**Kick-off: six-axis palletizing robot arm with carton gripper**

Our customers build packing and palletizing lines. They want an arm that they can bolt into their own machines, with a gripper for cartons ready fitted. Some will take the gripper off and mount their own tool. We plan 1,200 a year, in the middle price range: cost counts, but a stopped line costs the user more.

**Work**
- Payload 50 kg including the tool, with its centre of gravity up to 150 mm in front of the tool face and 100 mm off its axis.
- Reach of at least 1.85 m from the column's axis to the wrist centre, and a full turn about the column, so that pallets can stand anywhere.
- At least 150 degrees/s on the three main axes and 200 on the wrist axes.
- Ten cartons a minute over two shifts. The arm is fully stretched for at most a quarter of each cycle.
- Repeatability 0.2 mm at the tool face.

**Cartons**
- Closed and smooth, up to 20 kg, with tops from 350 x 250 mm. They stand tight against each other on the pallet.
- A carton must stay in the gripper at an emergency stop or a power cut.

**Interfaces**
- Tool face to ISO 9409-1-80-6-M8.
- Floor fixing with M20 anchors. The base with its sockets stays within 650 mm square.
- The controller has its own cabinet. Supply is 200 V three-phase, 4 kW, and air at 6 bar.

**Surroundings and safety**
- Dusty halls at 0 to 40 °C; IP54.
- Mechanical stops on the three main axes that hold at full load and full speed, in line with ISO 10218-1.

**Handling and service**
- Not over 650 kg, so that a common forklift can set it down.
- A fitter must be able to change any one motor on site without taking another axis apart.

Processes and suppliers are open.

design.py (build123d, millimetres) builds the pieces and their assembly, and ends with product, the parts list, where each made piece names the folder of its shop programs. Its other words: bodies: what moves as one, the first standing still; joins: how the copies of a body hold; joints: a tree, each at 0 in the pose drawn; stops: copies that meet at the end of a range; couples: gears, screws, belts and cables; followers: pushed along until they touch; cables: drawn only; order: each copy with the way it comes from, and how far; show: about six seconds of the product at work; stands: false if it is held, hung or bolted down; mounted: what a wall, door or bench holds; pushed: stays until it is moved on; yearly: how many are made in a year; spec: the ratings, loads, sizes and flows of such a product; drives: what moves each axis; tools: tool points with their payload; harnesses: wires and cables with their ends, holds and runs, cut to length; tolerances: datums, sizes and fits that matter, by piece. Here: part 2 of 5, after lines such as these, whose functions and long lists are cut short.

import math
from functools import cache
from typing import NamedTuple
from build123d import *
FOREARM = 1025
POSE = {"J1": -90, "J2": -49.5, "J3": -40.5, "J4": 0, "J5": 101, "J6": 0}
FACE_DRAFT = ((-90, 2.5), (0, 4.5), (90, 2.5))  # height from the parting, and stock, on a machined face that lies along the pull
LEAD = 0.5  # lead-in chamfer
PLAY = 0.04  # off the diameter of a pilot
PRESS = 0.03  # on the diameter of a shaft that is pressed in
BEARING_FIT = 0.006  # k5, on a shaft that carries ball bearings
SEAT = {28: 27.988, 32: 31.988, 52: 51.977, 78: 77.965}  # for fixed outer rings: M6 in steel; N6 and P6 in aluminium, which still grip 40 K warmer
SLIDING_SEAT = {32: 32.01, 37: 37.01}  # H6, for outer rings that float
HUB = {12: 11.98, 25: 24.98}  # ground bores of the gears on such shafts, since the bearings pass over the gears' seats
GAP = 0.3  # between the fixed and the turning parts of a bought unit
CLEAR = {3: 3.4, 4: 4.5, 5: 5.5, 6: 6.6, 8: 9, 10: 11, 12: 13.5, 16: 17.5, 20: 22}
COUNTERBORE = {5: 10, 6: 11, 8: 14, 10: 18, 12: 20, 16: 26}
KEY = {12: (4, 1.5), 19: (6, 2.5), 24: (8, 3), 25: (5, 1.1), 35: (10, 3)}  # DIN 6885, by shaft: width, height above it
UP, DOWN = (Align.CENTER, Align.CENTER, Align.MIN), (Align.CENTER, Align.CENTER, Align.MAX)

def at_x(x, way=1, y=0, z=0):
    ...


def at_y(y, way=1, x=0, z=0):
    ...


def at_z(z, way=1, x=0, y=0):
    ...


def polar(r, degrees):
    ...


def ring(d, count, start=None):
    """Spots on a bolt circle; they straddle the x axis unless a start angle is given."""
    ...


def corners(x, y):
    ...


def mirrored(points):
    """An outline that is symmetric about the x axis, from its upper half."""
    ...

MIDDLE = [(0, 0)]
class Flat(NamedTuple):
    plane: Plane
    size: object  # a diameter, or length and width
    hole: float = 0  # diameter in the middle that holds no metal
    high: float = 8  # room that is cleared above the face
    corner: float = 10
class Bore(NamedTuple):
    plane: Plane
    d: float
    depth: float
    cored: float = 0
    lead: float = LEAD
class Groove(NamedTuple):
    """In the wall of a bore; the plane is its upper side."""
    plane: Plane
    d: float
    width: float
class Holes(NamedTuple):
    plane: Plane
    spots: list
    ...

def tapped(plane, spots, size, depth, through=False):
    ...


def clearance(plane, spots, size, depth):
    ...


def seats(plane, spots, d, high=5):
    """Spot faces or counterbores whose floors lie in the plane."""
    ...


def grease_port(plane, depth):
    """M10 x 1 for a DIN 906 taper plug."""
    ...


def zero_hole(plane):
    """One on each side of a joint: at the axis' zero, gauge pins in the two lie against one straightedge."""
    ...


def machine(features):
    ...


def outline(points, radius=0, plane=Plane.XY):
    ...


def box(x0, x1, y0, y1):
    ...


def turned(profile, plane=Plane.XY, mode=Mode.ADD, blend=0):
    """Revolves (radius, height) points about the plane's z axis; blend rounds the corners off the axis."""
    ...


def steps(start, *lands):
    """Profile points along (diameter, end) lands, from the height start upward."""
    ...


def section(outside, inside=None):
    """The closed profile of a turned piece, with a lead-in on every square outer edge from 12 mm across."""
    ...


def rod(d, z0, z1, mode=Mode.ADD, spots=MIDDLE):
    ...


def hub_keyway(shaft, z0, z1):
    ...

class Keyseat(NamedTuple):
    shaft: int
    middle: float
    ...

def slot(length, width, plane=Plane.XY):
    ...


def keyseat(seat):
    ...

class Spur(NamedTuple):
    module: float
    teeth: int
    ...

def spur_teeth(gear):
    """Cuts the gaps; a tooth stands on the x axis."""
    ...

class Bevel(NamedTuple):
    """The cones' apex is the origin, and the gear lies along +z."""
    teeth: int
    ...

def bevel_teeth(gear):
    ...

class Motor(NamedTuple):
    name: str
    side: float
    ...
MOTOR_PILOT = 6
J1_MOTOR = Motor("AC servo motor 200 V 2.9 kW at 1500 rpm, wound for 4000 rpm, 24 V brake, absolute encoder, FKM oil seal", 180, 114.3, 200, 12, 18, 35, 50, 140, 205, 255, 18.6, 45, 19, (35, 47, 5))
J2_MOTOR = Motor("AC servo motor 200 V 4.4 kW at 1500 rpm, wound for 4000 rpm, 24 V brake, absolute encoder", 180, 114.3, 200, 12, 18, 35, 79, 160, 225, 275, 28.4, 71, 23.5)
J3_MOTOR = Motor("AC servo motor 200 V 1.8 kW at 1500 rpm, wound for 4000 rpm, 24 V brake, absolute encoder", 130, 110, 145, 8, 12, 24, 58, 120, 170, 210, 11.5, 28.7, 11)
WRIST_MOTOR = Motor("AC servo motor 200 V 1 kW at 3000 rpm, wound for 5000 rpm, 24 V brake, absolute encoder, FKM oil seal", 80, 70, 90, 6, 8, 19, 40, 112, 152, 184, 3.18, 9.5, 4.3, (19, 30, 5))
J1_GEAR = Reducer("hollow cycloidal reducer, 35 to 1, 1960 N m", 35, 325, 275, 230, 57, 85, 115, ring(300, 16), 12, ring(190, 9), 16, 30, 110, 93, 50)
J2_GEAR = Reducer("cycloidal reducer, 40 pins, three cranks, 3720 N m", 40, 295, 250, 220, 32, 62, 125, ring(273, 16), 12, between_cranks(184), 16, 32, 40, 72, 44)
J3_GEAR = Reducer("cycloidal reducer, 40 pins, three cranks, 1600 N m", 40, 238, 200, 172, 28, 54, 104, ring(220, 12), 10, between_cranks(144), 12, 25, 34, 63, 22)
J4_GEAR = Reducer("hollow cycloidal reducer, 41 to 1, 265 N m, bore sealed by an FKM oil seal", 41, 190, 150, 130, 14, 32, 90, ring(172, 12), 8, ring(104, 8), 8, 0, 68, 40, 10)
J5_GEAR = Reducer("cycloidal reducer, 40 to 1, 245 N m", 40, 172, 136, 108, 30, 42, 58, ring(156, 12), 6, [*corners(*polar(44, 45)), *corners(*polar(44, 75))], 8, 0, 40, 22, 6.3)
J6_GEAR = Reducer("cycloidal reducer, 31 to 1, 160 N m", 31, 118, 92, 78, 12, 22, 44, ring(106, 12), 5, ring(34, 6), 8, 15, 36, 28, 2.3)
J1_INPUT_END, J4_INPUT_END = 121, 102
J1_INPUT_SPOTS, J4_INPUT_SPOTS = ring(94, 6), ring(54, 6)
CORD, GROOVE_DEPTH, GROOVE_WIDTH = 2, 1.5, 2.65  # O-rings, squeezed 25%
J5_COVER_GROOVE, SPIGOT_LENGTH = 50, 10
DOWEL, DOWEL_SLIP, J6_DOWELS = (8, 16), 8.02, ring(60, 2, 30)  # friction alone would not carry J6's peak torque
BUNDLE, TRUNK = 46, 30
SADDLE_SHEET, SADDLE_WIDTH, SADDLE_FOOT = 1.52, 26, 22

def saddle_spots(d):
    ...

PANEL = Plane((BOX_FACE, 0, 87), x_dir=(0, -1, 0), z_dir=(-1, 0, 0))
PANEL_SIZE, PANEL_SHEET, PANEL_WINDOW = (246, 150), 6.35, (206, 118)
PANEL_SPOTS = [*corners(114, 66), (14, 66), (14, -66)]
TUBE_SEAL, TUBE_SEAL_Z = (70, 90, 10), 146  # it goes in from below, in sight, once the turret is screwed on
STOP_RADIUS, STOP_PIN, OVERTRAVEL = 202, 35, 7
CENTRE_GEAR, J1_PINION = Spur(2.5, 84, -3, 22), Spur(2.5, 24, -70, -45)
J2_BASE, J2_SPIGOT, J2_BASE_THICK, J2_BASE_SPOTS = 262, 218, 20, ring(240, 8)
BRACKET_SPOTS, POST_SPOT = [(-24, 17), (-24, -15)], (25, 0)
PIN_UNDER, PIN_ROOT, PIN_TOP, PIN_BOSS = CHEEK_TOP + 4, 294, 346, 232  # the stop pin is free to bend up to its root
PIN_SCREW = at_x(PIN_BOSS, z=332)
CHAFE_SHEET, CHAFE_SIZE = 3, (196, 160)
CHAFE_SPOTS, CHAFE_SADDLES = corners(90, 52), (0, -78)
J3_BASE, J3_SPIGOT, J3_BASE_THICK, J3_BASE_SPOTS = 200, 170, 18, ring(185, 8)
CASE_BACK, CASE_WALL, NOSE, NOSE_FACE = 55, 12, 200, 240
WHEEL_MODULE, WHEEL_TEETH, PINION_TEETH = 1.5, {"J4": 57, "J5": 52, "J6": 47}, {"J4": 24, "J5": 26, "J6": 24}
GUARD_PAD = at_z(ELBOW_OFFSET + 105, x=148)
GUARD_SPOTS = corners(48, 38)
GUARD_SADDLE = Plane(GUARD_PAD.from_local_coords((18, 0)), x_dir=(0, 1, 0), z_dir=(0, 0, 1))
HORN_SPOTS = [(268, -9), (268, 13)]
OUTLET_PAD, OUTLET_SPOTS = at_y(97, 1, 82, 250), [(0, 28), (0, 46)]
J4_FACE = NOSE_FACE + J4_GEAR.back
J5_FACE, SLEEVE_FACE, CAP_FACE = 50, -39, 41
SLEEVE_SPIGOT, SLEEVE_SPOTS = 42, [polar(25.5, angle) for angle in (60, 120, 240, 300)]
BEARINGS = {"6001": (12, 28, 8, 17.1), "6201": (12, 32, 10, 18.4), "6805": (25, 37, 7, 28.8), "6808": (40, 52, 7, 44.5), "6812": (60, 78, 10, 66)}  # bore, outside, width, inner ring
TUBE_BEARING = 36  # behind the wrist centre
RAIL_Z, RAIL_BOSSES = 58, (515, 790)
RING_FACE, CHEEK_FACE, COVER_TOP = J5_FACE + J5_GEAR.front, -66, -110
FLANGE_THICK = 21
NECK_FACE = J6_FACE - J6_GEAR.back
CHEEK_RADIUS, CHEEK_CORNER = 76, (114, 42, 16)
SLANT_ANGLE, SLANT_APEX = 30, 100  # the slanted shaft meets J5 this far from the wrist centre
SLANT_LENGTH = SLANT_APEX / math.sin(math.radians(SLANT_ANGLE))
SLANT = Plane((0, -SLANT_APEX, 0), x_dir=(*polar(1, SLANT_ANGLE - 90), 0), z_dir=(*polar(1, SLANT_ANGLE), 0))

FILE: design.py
CARRIER_NOSE, CARRIER_START, CARRIER_END, CARRIER_EAR = 44, 70, 96, 10  # along the slanted shaft, but the ears' thickness across it
CARRIER_SPOTS, CARRIER_DOWELS, CARRIER_DOWEL = corners(7, 27), [(0, -27), (0, 27)], (4, 16)
LEDGE = Plane(SLANT.from_local_coords((0, 0, (CARRIER_START + CARRIER_END) / 2)), x_dir=SLANT.z_dir, z_dir=SLANT.x_dir)
CHEEK_SEAL, CHEEK_BEARING = (60, 75, 8), -50
SNAP_RING, SNAP_GROOVE = (2.3, 1.5), Groove(at_y(CHEEK_BEARING - BEARINGS["6812"][2] - 1.6, -1), 79.2, 1.6)  # type SB 78
COVER_SPOTS = mirrored([(-69, 0), polar(69, 130), polar(69, 82), (64, 59), (120, 49)])
COVER_SEAT = CHEEK_FACE - 10
COVER_PORT, NECK_PORT = at_y(COVER_TOP + 1.5, -1, 4, 10), at_z(57, x=101, y=16)
WRIST_CUTS = {
    "ring face": Flat(at_y(RING_FACE), 182, 126),
    "J5 case pilot": Bore(at_y(RING_FACE), J5_GEAR.body, 29, 128, 1),
    "J5 case threads": tapped(at_y(RING_FACE), J5_GEAR.case_spots, 6, 17),
    "cheek face": Flat(at_y(CHEEK_FACE, -1, 28), (226, 170)),
    "bearing seat": Bore(at_y(CHEEK_FACE, -1), SEAT[BEARINGS["6812"][1]], CHEEK_BEARING - CHEEK_FACE, 68),
    "seal seat": Bore(at_y(CHEEK_BEARING, -1), CHEEK_SEAL[1], 10, 68, 0.3),
    "snap ring groove": SNAP_GROOVE,
    "cover threads": tapped(at_y(CHEEK_FACE, -1), COVER_SPOTS, 5, 12),
    "neck face": Flat(at_x(NECK_FACE), 130, 80),
    "J6 case pilot": Bore(at_x(NECK_FACE), J6_GEAR.body, 23, 84, 1),
    "J6 case threads": tapped(at_x(NECK_FACE), J6_GEAR.case_spots, 5, 11.5),
    "grease port seat": seats(NECK_PORT, MIDDLE, 18, 8),
    "grease port": grease_port(NECK_PORT, 25),
    "carrier ledge": Flat(LEDGE, (37, 73), high=24, corner=4.8),
    "carrier threads": tapped(LEDGE, CARRIER_SPOTS, 5, 11.5),
    "carrier dowel holes": Holes(LEDGE, CARRIER_DOWELS, CARRIER_DOWEL[0] - 0.01, CARRIER_DOWEL[1] - CARRIER_EAR, "ream"),
    "J5 zero hole": zero_hole(at_z(J5_GEAR.flange / 2 + 1, y=RING_FACE - 12)),
    "J6 zero hole": zero_hole(at_y(63.5, 1, NECK_FACE - 8)),
}


def cheek_outline(plane, inset=0):
    x, z, radius = CHEEK_CORNER
    lean = math.degrees(math.atan2(z, x) + math.acos((CHEEK_RADIUS - radius) / math.hypot(x, z)))
    start, small = polar(CHEEK_RADIUS - inset, lean), radius - inset
    end = tuple(a + b for a, b in zip((x, z), polar(small, lean)))
    with BuildSketch(plane) as sketch:
        with BuildLine():
            ThreePointArc(start, (inset - CHEEK_RADIUS, 0), (start[0], -start[1]))
            for side in (1, -1):
                Line((start[0], side * start[1]), (end[0], side * end[1]))
                RadiusArc((end[0], side * end[1]), (x + small, side * z), side * small)
            Line((x + small, z), (x + small, -z))
        make_face()
    return sketch.sketch


@cache
def wrist_body_blank():
    with BuildPart() as fork:  # room for the forearm to swing through 250 degrees
        extrude(outline(mirrored([(-41, 0), (-43.5, 120), (54.5, 120), (52, 0)]), 0, at_x(-100)), 250)
        extrude(outline(mirrored([(59, 11), (160, 155)]), 6, at_y(-60)), 120, mode=Mode.SUBTRACT)
        turned([(0, 40), (26, 40), (26, 110), (0, 110)], SLANT, Mode.SUBTRACT)
    with BuildPart() as blank:
        loft([outline(mirrored([(y0 - 1, 0), (y0, high), (y1, high), (y1 + 1, 0)]), radius, at_x(x)) for x, y0, y1, high, radius in
              ((40, -62, 78, 70, 20), (86, -63, 76, 63, 34), (112, -62, 66, 61, 52), (NECK_FACE + 5, -59.5, 59.5, 60, 58))])
        turned([(0, 40), (J5_GEAR.flange / 2 + 1, 40), (J5_GEAR.flange / 2 + 1, RING_FACE + 5), (0, RING_FACE + 5)], at_y(0))
        extrude(cheek_outline(at_y(CHEEK_FACE - 5)), 33, dir=(0, 1, 0))
        extrude(outline(mirrored([(120, 42), (130, 42), (130.8, 0)]), 0, at_y(CHEEK_FACE - 5)), 33)  # draft on the cheek's end
        loft([outline(box(-100, NECK_FACE + stock, CHEEK_FACE - stock, RING_FACE + stock), 0, at_z(z)) for z, stock in FACE_DRAFT], ruled=True, mode=Mode.INTERSECT)
        add(fork.part, mode=Mode.SUBTRACT)
    return blank.part


@cache
def wrist_body_core():
    with BuildPart() as core:
        extrude(outline(mirrored([(25, 13.5), (52, 13.5), (56, 19), (81, 19), (87, 29), (114, 29)]), 2, at_y(-100)), 70)  # window for the slanted shaft
        split(bisect_by=LEDGE)
        extrude(outline(box(86, 114, -29, 29), 2, at_y(-100)), 80)
        turned([(0, 73), (26, 74), (33, 80), (43, 106), (43, 170), (0, 171)], at_x(0))
        turned([(0, 34), (14.5, 35), (14.5, 60), (20, 68), (20, 94), (28, 101), (28, 112), (0, 113)], SLANT)
        turned([(0, -101), (35, -100), (35, -30), (0, -29)], at_y(0))
        turned([(0, 49), (65, 51), (65, 115), (0, 117)], at_y(0))
    return core.part


def make_wrist_body():
    with BuildPart() as body:
        add(wrist_body_blank())
        add(wrist_body_core(), mode=Mode.SUBTRACT)
        machine(WRIST_CUTS)
    return body.part


GEAR_COVER_CUTS = {
    "joint face": Flat(at_y(CHEEK_FACE, 1, 28), (226, 170), high=3),
    "screw seats": seats(at_y(COVER_SEAT, -1), COVER_SPOTS, 16, COVER_SEAT - COVER_TOP),
    "screw holes": clearance(at_y(COVER_SEAT, -1), COVER_SPOTS, 5, 10),
    "grease port seat": seats(COVER_PORT, MIDDLE, 18, 2),
    "grease port": grease_port(COVER_PORT, 9),
}
COVER_RIM = at_y(CHEEK_FACE + 2, -1)


@cache
def gear_cover_core():
    with BuildPart() as core:
        extrude(cheek_outline(COVER_RIM, 8), 41, taper=4)
        extrude(-cheek_outline(COVER_RIM, 8).face(), 25, taper=4)
        extrude(outline([(60, COVER_TOP + 5), (140, COVER_TOP + 37), (140, COVER_TOP)]), 80, both=True, mode=Mode.SUBTRACT)
        turned([(0, -8), (10, -8), (12, 0), (0, 0)], COVER_PORT, Mode.SUBTRACT)
        with Locations(COVER_RIM), Locations(*COVER_SPOTS):  # bosses for the screws
            Cone(10.5, 11.5, 42, align=UP, mode=Mode.SUBTRACT)
    return core.part


@cache
def gear_cover_blank():
    with BuildPart() as blank:
        extrude(cheek_outline(COVER_RIM), COVER_RIM.origin.Y - COVER_TOP, taper=6)
        extrude(outline([(62, COVER_TOP), (142, COVER_TOP + 32), (142, COVER_TOP)]), 80, both=True, mode=Mode.SUBTRACT)
        crown = [face for face in blank.faces() if face.normal_at().Y < -0.9]
        fillet([edge for face in crown for edge in face.edges() if abs(edge.center().X - 62) > 0.01], 7)
    return blank.part


def make_gear_cover():
    with BuildPart() as cover:
        add(gear_cover_blank())
        add(gear_cover_core(), mode=Mode.SUBTRACT)
        machine(GEAR_COVER_CUTS)
    return cover.part


# ---- Motor pinions, in their motor's coordinates
J2_PINION, J2_CRANK = Spur(1.5, 18, -127, -109), Spur(1.5, 54, 3, 17)
J3_PINION, J3_CRANK = Spur(1.25, 18, -131, -115), Spur(1.25, 54, 3, 15)
WHEELS = {axis: Spur(WHEEL_MODULE, WHEEL_TEETH[axis], x, x + 12) for axis, x in (("J4", 124), ("J5", 94), ("J6", 76))}
WRIST_PINIONS = {axis: Spur(WHEEL_MODULE, PINION_TEETH[axis], CASE_BACK - wheel.end - 1, CASE_BACK - wheel.start + 1) for axis, wheel in WHEELS.items()}
HUB_END = -8


class Pinion(NamedTuple):
    motor: Motor
    teeth: Spur
    outside: list
    screw: int
    sunk: float = 0

    @property
    def profile(self):
        tip = self.outside[0][1]
        recess = [(COUNTERBORE[self.screw], tip + self.sunk)] if self.sunk else []
        return section(self.outside, steps(tip, *recess, (CLEAR[self.screw], -self.motor.reach), (self.motor.shaft, HUB_END)))

    @property
    def screw_seat(self):
        return at_z(self.outside[0][1] + self.sunk, -1)


def toothed(gear, *lands):
    return steps(gear.start, (gear.tip, gear.end), *lands)


PINIONS = {
    "J1": Pinion(J1_MOTOR, J1_PINION, toothed(J1_PINION, (50, HUB_END)), 10, 10),
    "J2": Pinion(J2_MOTOR, J2_PINION, toothed(J2_PINION, (23, -87), (50, HUB_END)), 10),
    "J3": Pinion(J3_MOTOR, J3_PINION, toothed(J3_PINION, (19, -95), (25, -66), (40, HUB_END)), 8),
    "J4": Pinion(WRIST_MOTOR, WRIST_PINIONS["J4"], toothed(WRIST_PINIONS["J4"], (32, HUB_END)), 6),
    "J5": Pinion(WRIST_MOTOR, WRIST_PINIONS["J5"], toothed(WRIST_PINIONS["J5"], (32, HUB_END)), 6),
    "J6": Pinion(WRIST_MOTOR, WRIST_PINIONS["J6"], steps(-50, (24, -38), (32, WRIST_PINIONS["J6"].start)) + toothed(WRIST_PINIONS["J6"], (32, HUB_END)), 6),
}
KEYWAY_SHORT = 4  # chip room under a blind keyway


def make_pinion(axis):
    sizes = PINIONS[axis]
    with BuildPart() as pinion:
        turned(sizes.profile)
        spur_teeth(sizes.teeth)
        hub_keyway(sizes.motor.shaft, KEYWAY_SHORT - sizes.motor.reach, HUB_END)
    return pinion.part


# ---- Driven spur gears
CABLE_BORE = 76
CENTRE_GEAR_PROFILE = section(toothed(CENTRE_GEAR), steps(CENTRE_GEAR.start, (J1_GEAR.sleeve, 0), (CABLE_BORE, 10), (176, CENTRE_GEAR.end)))
CENTRE_GEAR_CUTS = {"screw holes": clearance(at_z(10), J1_INPUT_SPOTS, 8, 10)}
J4_WHEEL_END, J4_BORE, TUBE_END_SEAL = J4_FACE - J4_INPUT_END, 34, (25, 32, 7)
# The tube and the rod are located at the wrist. Their rear bearings float, and a wave spring in front of each draws its shaft against the front one.
WAVE_HIGH, WAVE_SHEET, WAVE_SPRINGS = 1.6, 0.4, {"6805": (36.6, 31, 60), "6201": (31.6, 26.4, 50)}  # outside, bore, newtons
ROD_SEAT = (92, 102)  # the rod's rear bearing, inside the J5 wheel
TUBE_SEAL_END, TUBE_START, TUBE_STOP = 141, 106, 20  # the tube's ends butt on a web of this bore in their gears
WHEEL_PROFILES = {
    "J4": section(toothed(WHEELS["J4"], (J4_GEAR.sleeve, J4_WHEEL_END), (J4_BORE - PLAY, J4_WHEEL_END + 3)),
                  steps(WHEELS["J4"].start, (SLIDING_SEAT[37], 131 + WAVE_HIGH), (TUBE_END_SEAL[1], TUBE_SEAL_END), (28, J4_WHEEL_END + 3))),
    "J5": section(steps(ROD_SEAT[0], (40, WHEELS["J5"].start)) + toothed(WHEELS["J5"], (40, 122), (BEARINGS["6805"][3] + 2 * LEAD, WHEELS["J4"].start)),
                  steps(ROD_SEAT[0], (SLIDING_SEAT[32], ROD_SEAT[1] + WAVE_HIGH), (TUBE_STOP, TUBE_START), (HUB[25], WHEELS["J4"].start))),
    "J6": section(steps(70, (26, WHEELS["J6"].start)) + toothed(WHEELS["J6"], (26, 91)), steps(70, (HUB[12], 91))),
}
WHEEL_KEYWAYS = {"J5": (25, ROD_SEAT[1] + WAVE_HIGH, WHEELS["J4"].start), "J6": (12, 70, 91)}
J4_WHEEL_SEAT = at_z(WHEELS["J4"].start + 5, -1)
J4_WHEEL_CUTS = {"counterbores": seats(J4_WHEEL_SEAT, J4_INPUT_SPOTS, COUNTERBORE[5]), "screw holes": clearance(J4_WHEEL_SEAT, J4_INPUT_SPOTS, 5, 41)}


def make_centre_gear():
    with BuildPart() as gear:
        turned(CENTRE_GEAR_PROFILE)
        spur_teeth(CENTRE_GEAR)
        machine(CENTRE_GEAR_CUTS)
    return gear.part


def make_wheel(axis):
    with BuildPart() as wheel:
        turned(WHEEL_PROFILES[axis])
        spur_teeth(WHEELS[axis])
        if axis in WHEEL_KEYWAYS:
            hub_keyway(*WHEEL_KEYWAYS[axis])
        else:
            machine(J4_WHEEL_CUTS)
    return wheel.part


class Shaft(NamedTuple):
    bar: float
    bore: float
    seat: int
    rear: tuple  # ground ends
    front: tuple
    keyseats: list
    groove: tuple = None  # diameter and ends


SHAFT_LEAD = 0.3
DRIVE_TUBE = Shaft(25.4, 18.6, 25, (TUBE_START, 145), (FOREARM - 75, FOREARM - 45), [Keyseat(25, 115, 14), Keyseat(25, FOREARM - 58, 14)])
# A guide ring at mid-span bears the rod in the tube. Together they would whirl at 4100 rpm, and the rod turns 1950 at most.
GUIDE_RING, GUIDE_RING_Z, GUIDE_RING_SLIT = (15.1, 18.3, 9.7), 537, 1.5  # bore, outside, width
DRIVE_ROD = Shaft(15.875, 0, 12, (70, ROD_SEAT[1]), (FOREARM - 43, FOREARM - 14), [Keyseat(12, 80, 14), Keyseat(12, FOREARM - 23, 14)],
                  (GUIDE_RING[0], GUIDE_RING_Z, GUIDE_RING_Z + GUIDE_RING[2] + 0.3))


def make_drive_shaft(shaft):
    with BuildPart() as piece:
        outside = steps(shaft.rear[0], (shaft.seat + BEARING_FIT, shaft.rear[1]), (shaft.bar, shaft.front[0]), (shaft.seat + BEARING_FIT, shaft.front[1]))
        turned([*outside, (shaft.bore / 2, shaft.front[1]), (shaft.bore / 2, shaft.rear[0])])
        chamfer([face.outer_wire().edge() for face in (piece.faces().sort_by(Axis.Z)[k] for k in (0, -1))], SHAFT_LEAD)
        for seat in shaft.keyseats:
            keyseat(seat)
        if shaft.groove:
            turned(box(shaft.groove[0] / 2, shaft.bar, *shaft.groove[1:]), mode=Mode.SUBTRACT)
    return piece.part


# ---- The eight bevel gears of the wrist
# Each is pressed home on a stop, and each mesh has a shim that is picked in steps of 0.05 to set its backlash
OUTER_MITRE, INNER_MITRE = Bevel(24, 45, 23), Bevel(15, 45, 14)
CHEEK_BEVEL, NECK_BEVEL = Bevel(15, (90 - SLANT_ANGLE) / 2, 25.5), Bevel(20, SLANT_ANGLE / 2, 85.5)
NECK_APEX = SLANT_APEX / math.tan(math.radians(SLANT_ANGLE))
SPINDLE, SHIM = 12, (12, 17, 1)
ROD_BEARING, CROSS_BEARINGS, SLEEVE_END, FLANGE_BEVEL_END = 33, (30, 52), 60, 98
J5_BEVEL_END, CHEEK_BEVEL_END, SLANT_COLLAR = J5_FACE - 4 - SHIM[2], 39, SLANT_LENGTH - CARRIER_END - SHIM[2]
CIRCLIP_THICK, CIRCLIP_GROOVE, CIRCLIP_SLOT = 1, 11.5, 1.1
CIRCLIP_Z, BEVEL_STOP_Z = SLANT_LENGTH - CARRIER_END + 2 * BEARINGS["6001"][2], SLANT_LENGTH - CHEEK_BEVEL_END - SHIM[2]


class BevelPiece(NamedTuple):
    teeth: Bevel
    profile: list
    keyway: tuple = None
    keyseat: Keyseat = None


BEVELS = {
    "tube bevel": BevelPiece(OUTER_MITRE, section(OUTER_MITRE.blank((44, TUBE_BEARING), (40 + BEARING_FIT, 72)), steps(OUTER_MITRE.toe, (SEAT[32], 43), (TUBE_STOP, FOREARM - DRIVE_TUBE.front[1]), (HUB[25], 72))), keyway=(25, 43, 72)),
    "J5 input bevel": BevelPiece(OUTER_MITRE, section(OUTER_MITRE.blank((30, J5_BEVEL_END), (SPINDLE + PRESS, 72))), keyseat=Keyseat(12, 60, 14)),
    "rod bevel": BevelPiece(INNER_MITRE, section(INNER_MITRE.blank((22, 32)), steps(INNER_MITRE.toe, (HUB[12], 32))), keyway=(12, INNER_MITRE.toe, 32)),
    "cross shaft": BevelPiece(INNER_MITRE, section(INNER_MITRE.blank((16.5, CROSS_BEARINGS[0]), (SPINDLE + BEARING_FIT, SLANT_APEX - CHEEK_BEVEL.toe))), keyseat=Keyseat(12, SLANT_APEX - 32.5, 10)),
    "cheek bevel": BevelPiece(CHEEK_BEVEL, section(CHEEK_BEVEL.blank((22, CHEEK_BEVEL_END)), steps(CHEEK_BEVEL.toe, (HUB[12], CHEEK_BEVEL_END))), keyway=(12, CHEEK_BEVEL.toe, CHEEK_BEVEL_END)),
    "slanted shaft": BevelPiece(NECK_BEVEL, section(NECK_BEVEL.blank((16.5, SLANT_COLLAR), (SPINDLE + BEARING_FIT, CIRCLIP_Z), (CIRCLIP_GROOVE, CIRCLIP_Z + CIRCLIP_SLOT),
                                                                     (SPINDLE + BEARING_FIT, BEVEL_STOP_Z - CIRCLIP_SLOT), (CIRCLIP_GROOVE, BEVEL_STOP_Z),
                                                                     (SPINDLE + BEARING_FIT, SLANT_LENGTH - CHEEK_BEVEL.toe))), keyseat=Keyseat(12, SLANT_LENGTH - 32.5, 10)),
    "J6 input bevel": BevelPiece(NECK_BEVEL, section(NECK_BEVEL.blank((30, FLANGE_BEVEL_END)), steps(NECK_BEVEL.toe, (12, FLANGE_BEVEL_END))), keyway=(12, NECK_BEVEL.toe, FLANGE_BEVEL_END)),
}


@cache
def make_bevel(name):
    sizes = BEVELS[name]
    with BuildPart() as gear:
        turned(sizes.profile)
        bevel_teeth(sizes.teeth)
        if sizes.keyway:
            hub_keyway(*sizes.keyway)
        else:
            keyseat(sizes.keyseat)
    return gear.part


# ---- Turned and milled pieces of the joints
SLEEVE_PROFILE = section(steps(CROSS_BEARINGS[0], (SLEEVE_SPIGOT - PLAY, -SLEEVE_FACE), (60 + BEARING_FIT, SLEEVE_END)), steps(CROSS_BEARINGS[0], (SEAT[28], 38), (24, CROSS_BEARINGS[1]), (SEAT[28], SLEEVE_END)))
SLEEVE_CUTS = {"screw holes": clearance(at_z(SLEEVE_END), SLEEVE_SPOTS, 4, SLEEVE_END + SLEEVE_FACE)}


def make_cross_shaft_housing():
    with BuildPart() as housing:
        turned(SLEEVE_PROFILE)
        machine(SLEEVE_CUTS)
    return housing.part


SPACER_ENDS = (CROSS_BEARINGS[0] + BEARINGS["6001"][2], CROSS_BEARINGS[1])


def spacer_profile(stock=0):
    start, end = SPACER_ENDS[0] - stock, SPACER_ENDS[1] + stock
    return box(SPINDLE / 2 + 0.05, SHIM[1] / 2, start, end)


def make_bearing_spacer():
    """Ground to the length between the housing's shoulders, within 0.01. The cheek bevel is pressed home through it and the inner rings, and the balls stay unloaded."""
    with BuildPart() as spacer:
        turned(spacer_profile())
    return spacer.part


CARRIER_BODY, CARRIER_NOSE_D, CARRIER_WIDTH = 34, 23, 66
NEEDLE, RETAINER_SHEET, RETAINER_SPOTS = (12.08, 16, 10), 3.04, [(5, -20.5), (5, 20.5)]
RETAINER_CUTS = {"threads": tapped(at_z(RETAINER_SHEET), RETAINER_SPOTS, 3, RETAINER_SHEET, True)}
CARRIER_EARS = Plane((CARRIER_EAR, 0, (CARRIER_START + CARRIER_END) / 2), x_dir=(0, 0, 1), z_dir=(1, 0, 0))
CARRIER_CUTS = {
    "shaft hole": Holes(at_z(CARRIER_END), MIDDLE, 14, CARRIER_END - CARRIER_NOSE, through=True),
    "bearing seat": Bore(at_z(CARRIER_END), BEARINGS["6001"][1], 2 * BEARINGS["6001"][2], 14),
    "circlip room": Bore(at_z(CARRIER_END - 2 * BEARINGS["6001"][2]), 22, 3, 14, 0),
    "retainer screw holes": clearance(at_z(CARRIER_END), RETAINER_SPOTS, 3, CARRIER_END - CARRIER_START),
    "needle bearing seat": Bore(at_z(CARRIER_NOSE, -1), NEEDLE[1] - 0.04, NEEDLE[2], 14),
    "screw holes": clearance(CARRIER_EARS, CARRIER_SPOTS, 5, CARRIER_EAR),
    "dowel holes": Holes(CARRIER_EARS, CARRIER_DOWELS, CARRIER_DOWEL[0] + 0.02, CARRIER_EAR, "ream", True),
}


def carrier_outline(plane=Plane.XY):
    with BuildSketch(plane) as sketch:
        Circle(CARRIER_BODY / 2)
        Rectangle(CARRIER_EAR, CARRIER_WIDTH, align=(Align.MIN, Align.CENTER))
        for x, radius in ((0, 3.3), (CARRIER_EAR, 5)):
            fillet([v for v in sketch.vertices() if abs(v.X - x) < 0.01 and abs(v.Y) < CARRIER_WIDTH / 2 - 1], radius)
    return sketch.sketch


def make_shaft_carrier():
    with BuildPart() as carrier:
        extrude(carrier_outline(at_z(CARRIER_START)), CARRIER_END - CARRIER_START)
        rod(CARRIER_NOSE_D, CARRIER_NOSE, CARRIER_START)
        machine(CARRIER_CUTS)
    return carrier.part


def make_bearing_retainer():
    with BuildPart() as retainer:
        with BuildSketch() as sketch:
            Circle(CARRIER_BODY / 2)
            with Locations((RETAINER_SPOTS[0][0], 0)):
                SlotCenterToCenter(2 * RETAINER_SPOTS[1][1], 9, rotation=90)
            Circle(11.5, mode=Mode.SUBTRACT)
        extrude(sketch.sketch, RETAINER_SHEET)
        machine(RETAINER_CUTS)
    return retainer.part


class MotorBase(NamedTuple):
    """The motor's face is z = 0."""
    motor: Motor
    d: float
    spigot: float
    thick: float
    seal: tuple
    spots: list
    screw: int
    port: Plane

    @property
    def groove(self):
        return -self.thick - SPIGOT_LENGTH / 2

    @property
    def profile(self):
        end, spigot = -self.thick - SPIGOT_LENGTH, self.spigot - SPIGOT_PLAY
        return section(steps(end, (spigot, self.groove - GROOVE_WIDTH / 2), (self.spigot - 2 * GROOVE_DEPTH, self.groove + GROOVE_WIDTH / 2), (spigot, -self.thick), (self.d, 0)),
                       steps(end, (self.seal[0] + 6, SEAL_TOP - self.seal[2]), (self.seal[1], -MOTOR_PILOT - 1), (self.motor.pilot, 0)))

    @property
    def cuts(self):
        return {"screw holes": clearance(Plane.XY, self.spots, self.screw, self.thick), "motor threads": tapped(Plane.XY, self.motor.spots, self.motor.screw, self.motor.screw + 8),
                "grease port": grease_port(self.port, self.thick + SPIGOT_LENGTH)}


SEAL_TOP, SPIGOT_PLAY = -9, 0.1
MOTOR_BASES = {"J2": MotorBase(J2_MOTOR, J2_BASE, J2_SPIGOT, J2_BASE_THICK, (50, 72, 8), J2_BASE_SPOTS, 10, at_z(0, x=-99)),
               "J3": MotorBase(J3_MOTOR, J3_BASE, J3_SPIGOT, J3_BASE_THICK, (40, 62, 7), J3_BASE_SPOTS, 6, at_z(0, x=-74))}


def make_motor_base(axis):
    with BuildPart() as base:
        turned(MOTOR_BASES[axis].profile)
        machine(MOTOR_BASES[axis].cuts)
    return base.part


REDUCER_COVER_RIM, REDUCER_COVER_TOP = 8, 29
REDUCER_COVER_PROFILE = section([*steps(0, (J5_GEAR.flange + 2, REDUCER_COVER_RIM), (144, 21)), (64, REDUCER_COVER_TOP)], steps(0, (J5_GEAR.body, 20), (9, REDUCER_COVER_TOP)))
WRIST_CLIP = at_z(REDUCER_COVER_TOP, x=42, y=-16)
REDUCER_COVER_CUTS = {"screw holes": clearance(at_z(REDUCER_COVER_RIM), J5_GEAR.case_spots, 6, REDUCER_COVER_RIM), "grease port": grease_port(at_z(REDUCER_COVER_TOP), 9),
                      "clip thread": tapped(WRIST_CLIP, MIDDLE, 6, 9, True)}


def make_reducer_cover():
    with BuildPart() as cover:
        turned(REDUCER_COVER_PROFILE)
        machine(REDUCER_COVER_CUTS)
    return cover.part

# The tool face, z = 0, follows ISO 9409-1-80-6-M8
FLANGE, FLANGE_BORE, FLANGE_SPOTS, DOWEL_SPOT = 100, 50, ring(80, 6, 0), [(0, 40)]
FLANGE_SEAT = at_z(14, -1)
FLANGE_PROFILE = section(steps(0, (FLANGE, FLANGE_THICK + 3)), steps(0, (FLANGE_BORE, 6), (16, FLANGE_THICK), (J6_GEAR.carrier, FLANGE_THICK + 3)))
FLANGE_CUTS = {
    "counterbores": seats(FLANGE_SEAT, J6_GEAR.carrier_spots, COUNTERBORE[8], 8),
    "screw holes": clearance(FLANGE_SEAT, J6_GEAR.carrier_spots, 8, 7),
    "tool threads": tapped(at_z(0, -1), FLANGE_SPOTS, 8, 14),
    "dowel hole": Holes(at_z(0, -1, *DOWEL_SPOT[0]), MIDDLE, DOWEL[0], 10, "ream"),
    "drive dowel holes": Holes(at_z(FLANGE_THICK), J6_DOWELS, DOWEL_SLIP, 9, "ream"),
}
FLANGE_RIM_CUTS = {"J6 zero hole": zero_hole(at_y(FLANGE / 2, z=17))}


def make_tool_flange():
    with BuildPart() as flange:
        turned(FLANGE_PROFILE)
        machine(FLANGE_CUTS | FLANGE_RIM_CUTS)
    return flange.part


# The tube's neck holds the trunk seal above the turret, which lengthens the stretch that twists. Its lower mouth is rounded for the leads and the hose
CABLE_TUBE_END, CABLE_TUBE_TOP, CABLE_TUBE_BORE, CABLE_TUBE_NECK, CABLE_TUBE_LIP = 132, 376, 52, 58, 6
CABLE_TUBE_NOSE = [(TUBE_SEAL[0] / 2 - 2, CABLE_TUBE_END), (TUBE_SEAL[0] / 2, CABLE_TUBE_END + 7.5)]  # DIN 3760's lead-in for the seal's lip, 15 degrees
CABLE_TUBE_PROFILE = section([CABLE_TUBE_NOSE[0], *steps(CABLE_TUBE_NOSE[1][1], (TUBE_SEAL[0], 316), (72 + 2 * PRESS, 335), (CABLE_TUBE_NECK, CABLE_TUBE_TOP))],
                             [(CABLE_TUBE_BORE / 2 + CABLE_TUBE_LIP, CABLE_TUBE_END), *steps(CABLE_TUBE_END + CABLE_TUBE_LIP, (CABLE_TUBE_BORE, CABLE_TUBE_TOP))])
PIN_NECK, SET_SCREW = STOP_PIN - 4, 12  # the set screw's tip stands in the neck
STOP_PIN_PROFILE = section(steps(PIN_UNDER, (STOP_PIN - PLAY, PIN_SCREW.origin.Z - 4.5), (PIN_NECK, PIN_SCREW.origin.Z + 4.5), (STOP_PIN - PLAY, PIN_TOP)))
# J3's buffers sit on thin steel cups. A cup bears the drive's 14 kN; in an overrun it folds at 26 kN, 38 at first, takes up 500 J in 19 mm, and is renewed
CRUSH_BORE, CRUSH_WALL, CRUSH_HIGH, CRUSH_FLOOR, ELBOW_BUFFER_HIGH = 30, 1.3, 30, 3, 4
CRUSH_CUP_PROFILE = [*steps(0, (CRUSH_BORE + 2 * CRUSH_WALL, CRUSH_HIGH)), *reversed(steps(0, (CLEAR[8], CRUSH_FLOOR), (CRUSH_BORE, CRUSH_HIGH)))]
POST_HIGH = 42
STOP_POST_PROFILE = section(steps(0, (38, POST_HIGH)))
STOP_POST_CUTS = {"thread": tapped(at_z(POST_HIGH), MIDDLE, 8, POST_HIGH, True)}
POST_STUD, BUFFER = 30, (40, 30, 23)  # a buffer's diameter, height, and length of its M8 stud


def make_cable_tube():
    with BuildPart() as tube:
        turned([*CABLE_TUBE_PROFILE[:-2], (CABLE_TUBE_BORE / 2, CABLE_TUBE_END, CABLE_TUBE_LIP)])
    return tube.part


def make_stop_pin():
    with BuildPart() as pin:
        turned(STOP_PIN_PROFILE)
    return pin.part


def make_crush_cup():
    with BuildPart() as cup:
        turned(CRUSH_CUP_PROFILE)
    return cup.part


def make_stop_post():
    with BuildPart() as post:
        turned(STOP_POST_PROFILE)
        machine(STOP_POST_CUTS)
    return post.part


# ---- Sheet pieces
SADDLE_BEND = 2


@cache
def make_saddle(d):
    """It clamps a bundle of that diameter, which lies along y, on the face z = 0."""
    r, t = d / 2, SADDLE_SHEET
    with BuildPart() as saddle:
        with BuildSketch(Plane.XZ) as strip:
            Rectangle(d + 2 * SADDLE_FOOT, t, align=(Align.CENTER, Align.MIN))
            for radius, mode in ((r + t, Mode.ADD), (r, Mode.SUBTRACT)):
                SlotCenterToCenter(d, 2 * radius, rotation=90, mode=mode)
            Rectangle(3 * d, 2 * d, align=(Align.CENTER, Align.MAX), mode=Mode.SUBTRACT)
            for x, z, radius in ((r + t, t, SADDLE_BEND), (r, 0, SADDLE_BEND + t)):
                fillet([v for v in strip.vertices() if abs(abs(v.X) - x) < 0.01 and abs(v.Y - z) < 0.01], radius)
        extrude(amount=SADDLE_WIDTH / 2, both=True)
        rod(CLEAR[6], 0, t, Mode.SUBTRACT, saddle_spots(d))
    return saddle.part


CLAMP_SHEET, CLAMP_BORE = 7.94, 118


def make_clamp_ring():
    """It spreads the 540 kN of J3's carrier screws over the aluminium, at 54 MPa."""
    with BuildPart() as clamp:
        rod(J3_SPIGOT - 2, 0, CLAMP_SHEET)
        rod(CLAMP_BORE, 0, CLAMP_SHEET, Mode.SUBTRACT)
        rod(CLEAR[J3_GEAR.carrier_screw], 0, CLAMP_SHEET, Mode.SUBTRACT, J3_GEAR.carrier_spots)
    return clamp.part


def make_chafing_plate():
    with BuildPart() as plate:
        with BuildSketch():
            RectangleRounded(*CHAFE_SIZE, 8)
            with Locations(*CHAFE_SPOTS):
                Circle(CLEAR[5] / 2, mode=Mode.SUBTRACT)
            with Locations(*((x, y) for x in CHAFE_SADDLES for y, _ in saddle_spots(BUNDLE))):
                Circle(CLEAR[6] / 2, mode=Mode.SUBTRACT)
        extrude(amount=CHAFE_SHEET)
    return plate.part


BRACKET_SHEET, BRACKET_BEND, BRACKET_REACH, BRACKET_SADDLE_AT = 6.35, 6.5, 116, (28, 58)
BRACKET_FOOT = (-48, 2, 33)  # its two edges in x, and its end in y
BRACKET_FLAG = box(BRACKET_FOOT[0], 46, 15, 104)
BRACKET_SADDLE = Plane((BRACKET_SADDLE_AT[0], -BRACKET_REACH, BRACKET_SADDLE_AT[1]), x_dir=(0, 0, 1), z_dir=(0, -1, 0))
TURRET_BRACKET_CUTS = {"saddle threads": tapped(BRACKET_SADDLE, saddle_spots(BUNDLE), 6, BRACKET_SHEET, True)}


def make_turret_bracket():
    t, (x0, x1, end) = BRACKET_SHEET, BRACKET_FOOT
    with BuildPart() as bracket:
        with BuildSketch(Plane.YZ.offset(x0)) as angle:
            Polygon((-BRACKET_REACH, 0), (end, 0), (end, t), (t - BRACKET_REACH, t), (t - BRACKET_REACH, 30), (-BRACKET_REACH, 30), align=None)
            for corner, radius in (((t - BRACKET_REACH, t, 0), BRACKET_BEND), ((-BRACKET_REACH, 0, 0), BRACKET_BEND + t)):
                fillet(angle.vertices().sort_by_distance(corner)[0], radius)
        extrude(amount=x1 - x0)
        extrude(outline(BRACKET_FLAG, 8, at_y(t - BRACKET_REACH, -1)), t)
        rod(CLEAR[8], 0, t, Mode.SUBTRACT, BRACKET_SPOTS)
        machine(TURRET_BRACKET_CUTS)
    return bracket.part


HORN_SADDLE = Plane((178, 0, BRACKET_SHEET), x_dir=(0, 1, 0), z_dir=(0, 0, 1))
ELBOW_BRACKET_CUTS = {"saddle threads": tapped(HORN_SADDLE, saddle_spots(BUNDLE), 6, BRACKET_SHEET, True)}


def make_elbow_bracket():
    with BuildPart() as bracket:
        extrude(outline(mirrored([(155, 54), (225, 54), (284, 40)]), 10), BRACKET_SHEET)
        rod(CLEAR[8], 0, BRACKET_SHEET, Mode.SUBTRACT, HORN_SPOTS)
        machine(ELBOW_BRACKET_CUTS)
    return bracket.part


GUARD_SHEET, GUARD_BEND, GUARD_WIDTH, GUARD_CORNER = 3.04, 3, 116, 10
GUARD_SIDE = [(72, 0), (72, 40), (55, 80), (-68, 84), (-68, 0)]


def make_harness_guard():
    t, half = GUARD_SHEET, GUARD_WIDTH / 2
    with BuildPart() as guard:
        with BuildSketch(Plane.YZ):
            RectangleRounded(GUARD_WIDTH, 200, GUARD_BEND + t, align=(Align.CENTER, Align.MIN))
            with Locations((0, t)):
                RectangleRounded(GUARD_WIDTH - 2 * t, 200 - 2 * t, GUARD_BEND, align=(Align.CENTER, Align.MIN), mode=Mode.SUBTRACT)
        extrude(amount=100, both=True)
        with BuildSketch(Plane.XZ) as side:
            Polygon(*GUARD_SIDE, align=None)
            fillet([v for v in side.vertices() if v.Y > 1], GUARD_CORNER)
        extrude(amount=half + 1, both=True, mode=Mode.INTERSECT)
        rod(CLEAR[6], 0, t, Mode.SUBTRACT, GUARD_HOLES)
    return guard.part


GUARD_HOLES = [*GUARD_SPOTS, *((GUARD_SADDLE.origin.X - GUARD_PAD.origin.X, y) for y, _ in saddle_spots(BUNDLE))]
RAIL_SHEET, RAIL_ENDS, RAIL_WIDTH, RAIL_CORNER = 4.76, (505, 805), 36, 5
VALVE, VALVE_SIZE, VALVE_SPOTS = at_z(RAIL_SHEET, x=590), (120, 24, 25.5), [(-12, -6), (40, 6)]
JUNCTION, JUNCTION_SIZE, JUNCTION_SPOTS = at_z(RAIL_SHEET, x=725), (70, 32, 20.5), [(-28, 0), (28, 0)]
WING_ENDS, WING_REACH, WING_DROP, WING_BEND = (584, 640), 57, 74, 5  # it hangs down behind the forearm, and its clips take the loops' pull off port and plug
WING_CLIPS = [at_y(WING_REACH, 1, x, RAIL_SHEET + 12 - WING_DROP) for x in (WING_ENDS[1] - 10, WING_ENDS[0] + 10)]
RAIL_CUTS = {"valve threads": tapped(VALVE, VALVE_SPOTS, 4, RAIL_SHEET, True), "junction box threads": tapped(JUNCTION, JUNCTION_SPOTS, 4, RAIL_SHEET, True),
             **{f"clip thread {n}": tapped(seat, MIDDLE, 6, RAIL_SHEET, True) for n, seat in enumerate(WING_CLIPS, 1)}}


def angle_section(plane, start, reach, drop, sheet, radius):
    """A strip that lies on the plane's x axis from start, and turns up at reach."""
    with BuildSketch(plane) as angle:
        add(outline([(start, 0), (reach, 0), (reach, drop), (reach - sheet, drop), (reach - sheet, sheet), (start, sheet)]))
        for corner, r in (((reach - sheet, sheet, 0), radius), ((reach, 0, 0), radius + sheet)):
            fillet(angle.vertices().sort_by_distance(corner)[0], r)
    return angle.sketch


def make_valve_rail():
    with BuildPart() as rail:
        extrude(outline(box(*RAIL_ENDS, -RAIL_WIDTH / 2, RAIL_WIDTH / 2), RAIL_CORNER), RAIL_SHEET)
        extrude(angle_section(at_x(WING_ENDS[1], -1, z=RAIL_SHEET), 0, WING_REACH, WING_DROP, RAIL_SHEET, WING_BEND), WING_ENDS[1] - WING_ENDS[0])
        fillet(rail.edges().filter_by(Axis.Y).group_by(Axis.Z)[0], RAIL_CORNER)
        rod(CLEAR[6], 0, RAIL_SHEET, Mode.SUBTRACT, [(x, 0) for x in RAIL_BOSSES])
        machine(RAIL_CUTS)
    return rail.part


# The tool's cable and hose part at the elbow, so that the lengths which wind round J4 are renewed by themselves
SIGNAL_THREAD, AIR_THREAD = 16, 20
OUTLET_SHEET, OUTLET_BEND, OUTLET_WIDTH, OUTLET_FOOT, OUTLET_SHELF = 4.76, 5, 32, 56, 74
SIGNAL_OUTLET, AIR_OUTLET = at_y(OUTLET_SHEET, z=28), at_y(OUTLET_SHEET, z=58)
OUTLET_BRACKET_CUTS = {"socket thread": Holes(SIGNAL_OUTLET, MIDDLE, SIGNAL_THREAD, OUTLET_SHEET, "tap", True, 1), "union thread": Holes(AIR_OUTLET, MIDDLE, AIR_THREAD, OUTLET_SHEET, "tap", True, 1)}


def make_outlet_bracket():
    t = OUTLET_SHEET
    with BuildPart() as bracket:
        with BuildSketch(Plane.YZ) as angle:
            Polygon((0, 0), (OUTLET_FOOT, 0), (OUTLET_FOOT, t), (t, t), (t, OUTLET_SHELF), (0, OUTLET_SHELF), align=None)
            for corner, radius in (((t, t, 0), OUTLET_BEND), ((0, 0, 0), OUTLET_BEND + t)):
                fillet(angle.vertices().sort_by_distance(corner)[0], radius)
        extrude(amount=OUTLET_WIDTH / 2, both=True)
        rod(CLEAR[6], 0, t, Mode.SUBTRACT, OUTLET_SPOTS)
        machine(OUTLET_BRACKET_CUTS)
    return bracket.part


class Insert(NamedTuple):
    contacts: list
    d: float
    amps: float
    mm2: float  # the largest wire


class Inlet(NamedTuple):
    at: tuple
    window: tuple
    pitch: float  # of its screws, along it
    inserts: dict
    earths: list = ()  # pins on the frame, which close first; each takes a cable shoe of up to 16 mm2

    @property
    def spots(self):
        return corners(16, self.pitch / 2)


def grid(columns, rows, across, along):
    return [(across * (column - (columns - 1) / 2), along * (row - (rows - 1) / 2)) for row in range(rows) for column in range(columns)]


MODULE_PITCH = 14.7
MODULES = {70: Insert(grid(2, 1, 15, 0), 6, 70, 16), 40: Insert(grid(4, 1, 8, 0), 4, 40, 6), 16: Insert(grid(3, 2, 9, 6.5), 2.5, 16, 4)}  # by amps


def modules(amps, *places):
    """Like modules in a frame, at so many pitches from its middle."""
    return MODULES[amps]._replace(contacts=[(x, y + k * MODULE_PITCH) for k in places for x, y in MODULES[amps].contacts])


# The connector panel and what it carries
GASKET, SQUEEZED = 1, 0.8
PANEL_BACK = PANEL.offset(SQUEEZED)
PANEL_FRONT = PANEL_BACK.offset(PANEL_SHEET)
# Size 24B has six places for modules, and 10B three. The brakes' 24 V have modules of their own. No housing takes another's plug, since the encoders' has sockets.
POWER_INLET = Inlet((-78, 0), (35, 112), 130, {"J1 and J2 phases": modules(70, -2.5, -1.5, -0.5, 0.5), "J3 phases": modules(40, 1.5), "arm brakes": modules(16, 2.5)}, [(0, -51), (0, 51)])
WRIST_INLET = Inlet((-20, 20), (35, 60), 83, {"wrist phases": modules(16, -1, 0), "wrist brakes": modules(16, 1)}, [(0, -26)])
ENCODER_INLET = Inlet((74, 20), (35, 60), 83, {"encoders": Insert(grid(6, 7, 4.5, 7), 1.8, 10, 2.5)})
INLETS = {"Heavy-duty socket": POWER_INLET, "Wrist power socket": WRIST_INLET, "Encoder socket": ENCODER_INLET}
SIGNAL_INLET, AIR_INLET, EARTH_SPOT = (27, 36), (27, 0), (22, -40)
BOARD_AT, BOARD_SIZE, BOARD_THICK, BOARD_SPOTS, STANDOFF = (68, -33), (56, 44), 1.6, corners(24, 18), (4.2, 14)
# Each encoder cell lies in a holder whose cap unscrews from outside; they are changed one at a time
HOLDER_SPOTS, HOLDER_THREAD, HOLDER_BACK, HOLDER_FRONT, CAP_THREAD, CAP_DEPTH, CELL = [(-37, -44), (-7, -44)], 22, -54, 11, 18, 7, (14.5, 50.5)
PANEL_CUTS = {
    **{f"socket threads {n}": tapped(at_z(PANEL_SHEET, 1, *inlet.at), inlet.spots, 4, PANEL_SHEET, True) for n, inlet in enumerate(INLETS.values(), 1)},
    "battery holder threads": Holes(at_z(PANEL_SHEET), HOLDER_SPOTS, HOLDER_THREAD, PANEL_SHEET, "tap", True, 1),
    "earth thread": tapped(at_z(PANEL_SHEET), [EARTH_SPOT], 5, PANEL_SHEET, True),
    "signal socket thread": Holes(at_z(PANEL_SHEET), [SIGNAL_INLET], SIGNAL_THREAD, PANEL_SHEET, "tap", True, 1),
    "air inlet thread": Holes(at_z(PANEL_SHEET), [AIR_INLET], AIR_THREAD, PANEL_SHEET, "tap", True, 1),
    "standoff holes": Holes(at_z(PANEL_SHEET, 1, *BOARD_AT), BOARD_SPOTS, STANDOFF[0], PANEL_SHEET, through=True),
}


def make_connector_panel():
    with BuildPart() as panel:
        with BuildSketch():
            RectangleRounded(*PANEL_SIZE, 8)
            with Locations(*PANEL_SPOTS):
                Circle(CLEAR[5] / 2, mode=Mode.SUBTRACT)
            for inlet in INLETS.values():
                with Locations(inlet.at):
                    RectangleRounded(*inlet.window, 2, mode=Mode.SUBTRACT)
        extrude(amount=PANEL_SHEET)
        machine(PANEL_CUTS)
    return panel.part


def make_panel_gasket():
    with BuildPart() as gasket:
        with BuildSketch():
            RectangleRounded(*PANEL_SIZE, 8)
            RectangleRounded(*PANEL_WINDOW, 14, mode=Mode.SUBTRACT)
            with Locations(*PANEL_SPOTS):
                Circle(CLEAR[5] / 2, mode=Mode.SUBTRACT)
        extrude(amount=GASKET)
    return gasket.part


def make_battery_board():
    with BuildPart() as board:
        with BuildSketch():
            Rectangle(*BOARD_SIZE)
            with Locations(*BOARD_SPOTS):
                Circle(1.6, mode=Mode.SUBTRACT)
        extrude(amount=BOARD_THICK)
    return board.part


# ---- Vacuum tool. It hangs below the tool face. Its 15 cups hold 990 N, five times a carton of 20 kg.
ADAPTER_LENGTH, ADAPTER_RIM = 127, 13
ADAPTER_SPOTS, PLATE_DOWELS = corners(14, 19), ring(48, 2)
ADAPTER_PROFILE = section([*steps(-ADAPTER_LENGTH, (66, -78)), *steps(-55, (54, -30), (62, -ADAPTER_RIM), (FLANGE - 2, 0), (FLANGE_BORE - PLAY, 5))])
ADAPTER_CUTS = {
    "screw holes": clearance(Plane.XY, FLANGE_SPOTS, 8, ADAPTER_RIM),
    "dowel hole": Holes(Plane.XY, DOWEL_SPOT, DOWEL_SLIP, 9, "ream"),
    "plate threads": tapped(at_z(-ADAPTER_LENGTH, -1), ADAPTER_SPOTS, 8, 22),
    "plate dowel holes": Holes(at_z(-ADAPTER_LENGTH, -1), PLATE_DOWELS, DOWEL[0] - 0.01, DOWEL[1] / 2, "ream"),
}
PLATE_SIZE, PLATE_CORNER, MANIFOLD_THICK, CUP_PLATE_THICK = (330, 200), 8, 9, 12
CUP, CUP_PITCH, CUP_THREAD, CUP_THREAD_PITCH = 50, 67, 13.16, 1.337  # G1/4
# Each open cup leaks 8 l/min through the restrictor in its stem, so the vacuum in the channels counts the cups that hold: 0.4 bar with none or two.
# The switch closes at 0.6 bar, where the ejectors draw 60 l/min. That takes eight cups on the carton, or 530 N
RESTRICTOR = 1
CUP_SPOTS = [(i * CUP_PITCH, j * CUP_PITCH) for j in (-1, 0, 1) for i in (-2, -1, 0, 1, 2)]
CHANNEL_WIDTH, CHANNEL_DEPTH = 12.7, 4
CHANNELS = [*(((-2 * CUP_PITCH, j * CUP_PITCH), (2 * CUP_PITCH, j * CUP_PITCH)) for j in (-1, 0, 1)), *(((i * CUP_PITCH, -CUP_PITCH), (i * CUP_PITCH, CUP_PITCH)) for i in (-2, 2))]
BED_WIDTH, BAND_WIDTH = 25, 22  # the gasket lies in a bed along the channels, and the plates are screwed together metal on metal
PLATE_SPOTS = [*corners(156, 92), *corners(52, 92), *corners(48, 33), (156, 0), (-156, 0)]
EJECTORS, EJECTOR_SIZE, EJECTOR_SPOTS = [(0, -CUP_PITCH), (0, CUP_PITCH)], (118, 36, 42), [(-30, 12), (45, -12)]
BLOW_OFF, BLOW_OFF_SIZE, BLOW_OFF_SPOTS = (-100, -CUP_PITCH), (62, 36, 27), [(-5, -12), (20, 12)]
DISTRIBUTOR, DISTRIBUTOR_SIZE, DISTRIBUTOR_SPOTS = (108, -50), (80, 64, 32), [(-30, 22), (12, 22)]
UNIT_SPOTS = [(x + u, y + v) for (x, y), spots in (*((at, EJECTOR_SPOTS) for at in EJECTORS), (BLOW_OFF, BLOW_OFF_SPOTS), (DISTRIBUTOR, DISTRIBUTOR_SPOTS)) for u, v in spots]
TOOL_CLIP = at_z(0, x=88, y=44)
MANIFOLD_CUTS = {
    "plate screw holes": clearance(at_z(-MANIFOLD_THICK, -1), PLATE_SPOTS, 5, MANIFOLD_THICK),
    "adapter screw holes": clearance(at_z(-MANIFOLD_THICK, -1), ADAPTER_SPOTS, 8, MANIFOLD_THICK),
    "dowel holes": Holes(at_z(-MANIFOLD_THICK, -1), PLATE_DOWELS, DOWEL_SLIP, MANIFOLD_THICK, "ream", True),
    "vacuum ports": Holes(Plane.XY, [*EJECTORS, BLOW_OFF], 9, MANIFOLD_THICK - CHANNEL_DEPTH, through=True),
    "unit threads": tapped(Plane.XY, UNIT_SPOTS, 4, MANIFOLD_THICK, True),
    "clip thread": tapped(TOOL_CLIP, MIDDLE, 6, MANIFOLD_THICK, True),
}
CUP_PLATE_SEAT = at_z(4 - CUP_PLATE_THICK, -1)
CUP_PLATE_CUTS = {
    "cup threads": Holes(Plane.XY, CUP_SPOTS, CUP_THREAD, CUP_PLATE_THICK, "tap", True, CUP_THREAD_PITCH),
    "plate threads": tapped(Plane.XY, PLATE_SPOTS, 5, CUP_PLATE_THICK, True),
    "adapter screw holes": clearance(Plane.XY, ADAPTER_SPOTS, 8, CUP_PLATE_THICK),
    "counterbores": seats(CUP_PLATE_SEAT, ADAPTER_SPOTS, COUNTERBORE[8], 4),
}


def make_tool_adapter():
    with BuildPart() as adapter:
        turned(ADAPTER_PROFILE)
        machine(ADAPTER_CUTS)
    return adapter.part


def make_manifold_plate():
    with BuildPart() as plate:
        with BuildSketch():
            RectangleRounded(*PLATE_SIZE, PLATE_CORNER)
        extrude(amount=-MANIFOLD_THICK)
        with BuildSketch(at_z(-MANIFOLD_THICK)):
            for start, end in CHANNELS:
                SlotCenterPoint((Vector(start) + Vector(end)) / 2, end, CHANNEL_WIDTH)
        extrude(amount=CHANNEL_DEPTH, mode=Mode.SUBTRACT)
        machine(MANIFOLD_CUTS)
    return plate.part


def ladder(width):
    """A band of that width along all the vacuum channels."""
    with BuildSketch() as band:
        RectangleRounded(4 * CUP_PITCH + width, 2 * CUP_PITCH + width, width / 2)
        with GridLocations(0, CUP_PITCH, 1, 2):
            RectangleRounded(4 * CUP_PITCH - width, CUP_PITCH - width, 16 - width / 2, mode=Mode.SUBTRACT)
    return band.sketch


def make_tool_gasket():
    with BuildPart() as gasket:
        with BuildSketch():
            add(ladder(BAND_WIDTH))
            with Locations(*CUP_SPOTS):
                Circle(5, mode=Mode.SUBTRACT)
        extrude(amount=GASKET)
    return gasket.part


def make_cup_plate():
    with BuildPart() as plate:
        with BuildSketch():
            RectangleRounded(*PLATE_SIZE, PLATE_CORNER)
        extrude(amount=-CUP_PLATE_THICK)
        extrude(ladder(BED_WIDTH), -SQUEEZED, mode=Mode.SUBTRACT)
        machine(CUP_PLATE_CUTS)
    return plate.part


# ---- Bought units: motors
def motor_frame(motor, z0, z1):
    with BuildSketch(at_z(z0)) as frame:
        Rectangle(motor.side - 2, motor.side - 2)
        chamfer(frame.vertices(), 0.3 * motor.side)
        fillet(frame.vertices(), 0.06 * motor.side)
    extrude(frame.sketch, z1 - z0)


def motor_bearings(motor):
    """Bore, outside and width, and where the two stand."""
    width = motor.shaft // 2
    return (motor.shaft + 0.06, 2 * motor.shaft - 0.06, width - 0.1), (0.05, motor.stator - width - 3.95)


def socket(mouth, d, length):
    with Locations(mouth):
        Cylinder(d / 2, length, align=DOWN)
        with Locations((0, 0, 4 - length)):
            Box(d + 4, d + 4, 6, align=DOWN)


@cache
def make_motor_stator(motor):
    (_, outside, width), places = motor_bearings(motor)
    with BuildPart() as stator:
        with BuildSketch():
            RectangleRounded(motor.side, motor.side, 0.1 * motor.side)
        extrude(amount=motor.flange)
        motor_frame(motor, motor.flange, motor.stator)
        turned(section(steps(-MOTOR_PILOT, (motor.pilot - PLAY, -1.5 - GROOVE_WIDTH), (motor.pilot - 2 * GROOVE_DEPTH, -1.5), (motor.pilot - PLAY, 1))))
        rod(CLEAR[motor.screw], 0, motor.flange, Mode.SUBTRACT, motor.spots)
        rod(motor.shaft + 1, -MOTOR_PILOT, motor.stator, Mode.SUBTRACT)
        if motor.seal:
            rod(motor.seal[1], -MOTOR_PILOT, motor.seal[2] - MOTOR_PILOT, Mode.SUBTRACT)
        rod(motor.side / 2 + 1.5, width + 3, places[1] - 3, Mode.SUBTRACT)
        for z in places:
            rod(outside + 0.06, z - 0.05, z + width + 0.05, Mode.SUBTRACT)
    return stator.part


@cache
def make_motor_rotor(motor, screw):
    (_, _, width), places = motor_bearings(motor)
    key, high = KEY[motor.shaft]
    with BuildPart() as rotor:
        turned(section(steps(-motor.reach, (motor.shaft - 0.01, width + 4), (motor.side / 2, places[1] - 4), (motor.shaft - 0.01, motor.stator + 12),
                             (0.62 * motor.side, motor.stator + 20), (motor.shaft - 4, motor.brake + 8), (40, motor.brake + 10))))  # shaft, magnets, brake disc, code disc
        extrude(slot(motor.reach - 16, key, Keyseat(motor.shaft, -motor.reach / 2 - 2, 0).floor), key)
        rod(screw, -motor.reach, 2.6 * screw - motor.reach, Mode.SUBTRACT)
    return rotor.part


@cache
def make_motor_brake(motor):
    with BuildPart() as brake:
        motor_frame(motor, motor.stator, motor.brake)
        chamfer([edge for face in brake.faces().filter_by(Axis.Z) for edge in face.edges()], 1.5)
        socket(motor.power_socket, motor.plug + 2, 15)
        rod(motor.shaft + 1, motor.stator, motor.brake, Mode.SUBTRACT)
        rod(0.62 * motor.side + 2, motor.stator + 12 - GAP, motor.stator + 20 + GAP, Mode.SUBTRACT)
    return brake.part


@cache
def make_motor_encoder(motor):
    with BuildPart() as encoder:
        rod(motor.cap, motor.brake, motor.encoder)
        fillet(encoder.edges().sort_by(Axis.Z)[-1], 5)
        socket(motor.encoder_socket, 14, 13)
        rod(46, motor.brake, motor.brake + 16, Mode.SUBTRACT)
    return encoder.part


# ---- Bought units: reducers. Pins, lobed discs and main bearings are not drawn
ECCENTRIC = 1.5


def crank_sizes(gear):
    """Pinion, crank gear, their centre distance, and the diameter of the crank's eccentrics."""
    pinion, crank = (J2_PINION, J2_CRANK) if gear is J2_GEAR else (J3_PINION, J3_CRANK)
    centres = pinion.module * (pinion.teeth + crank.teeth) / 2
    return pinion, crank, centres, centres + 2


def waist(gear):
    """Where the ring of pins reaches in between the carrier's two plates."""
    cranked = gear in (J2_GEAR, J3_GEAR)
    return (2 * crank_sizes(gear)[2] + crank_sizes(gear)[3] if cranked else gear.carrier - 8), round(0.42 * gear.length), round(0.75 * gear.length)


def grooves(gear):
    return [gear.groove, J5_COVER_GROOVE] if gear is J5_GEAR else [gear.groove]


def make_reducer_case(gear):
    d, start, end = waist(gear)
    nose = 8 if gear.carrier > 150 else 5
    with BuildPart() as case:
        turned(section(steps(nose, (gear.body - PLAY, gear.front), (gear.flange, gear.back), (gear.body - PLAY, gear.length)),
                       steps(nose, (gear.carrier + 2 * GAP, start + GAP), (d + 2 * (ECCENTRIC + GAP), end - GAP), (gear.carrier + 2 * GAP, gear.length))))
        for z in grooves(gear):
            turned(box(gear.body / 2 - GROOVE_DEPTH, gear.body / 2, z - GROOVE_WIDTH / 2, z + GROOVE_WIDTH / 2), mode=Mode.SUBTRACT)
        rod(CLEAR[gear.case_screw], gear.front, gear.back, Mode.SUBTRACT, gear.case_spots)
        if gear is J5_GEAR:  # an end plate locates the input, and has holes to reach the carrier's screws
            rod(gear.body - 2, gear.length, gear.length + 3)
            rod(gear.carrier + 2, gear.length, gear.length + GAP, Mode.SUBTRACT)
            rod(COUNTERBORE[gear.carrier_screw] + 2, gear.length, gear.length + 3, Mode.SUBTRACT, [*MIDDLE, *(tuple(Vector(spot).rotate(Axis.Z, -POSE["J5"]))[:2] for spot in gear.carrier_spots)])
    return case.part
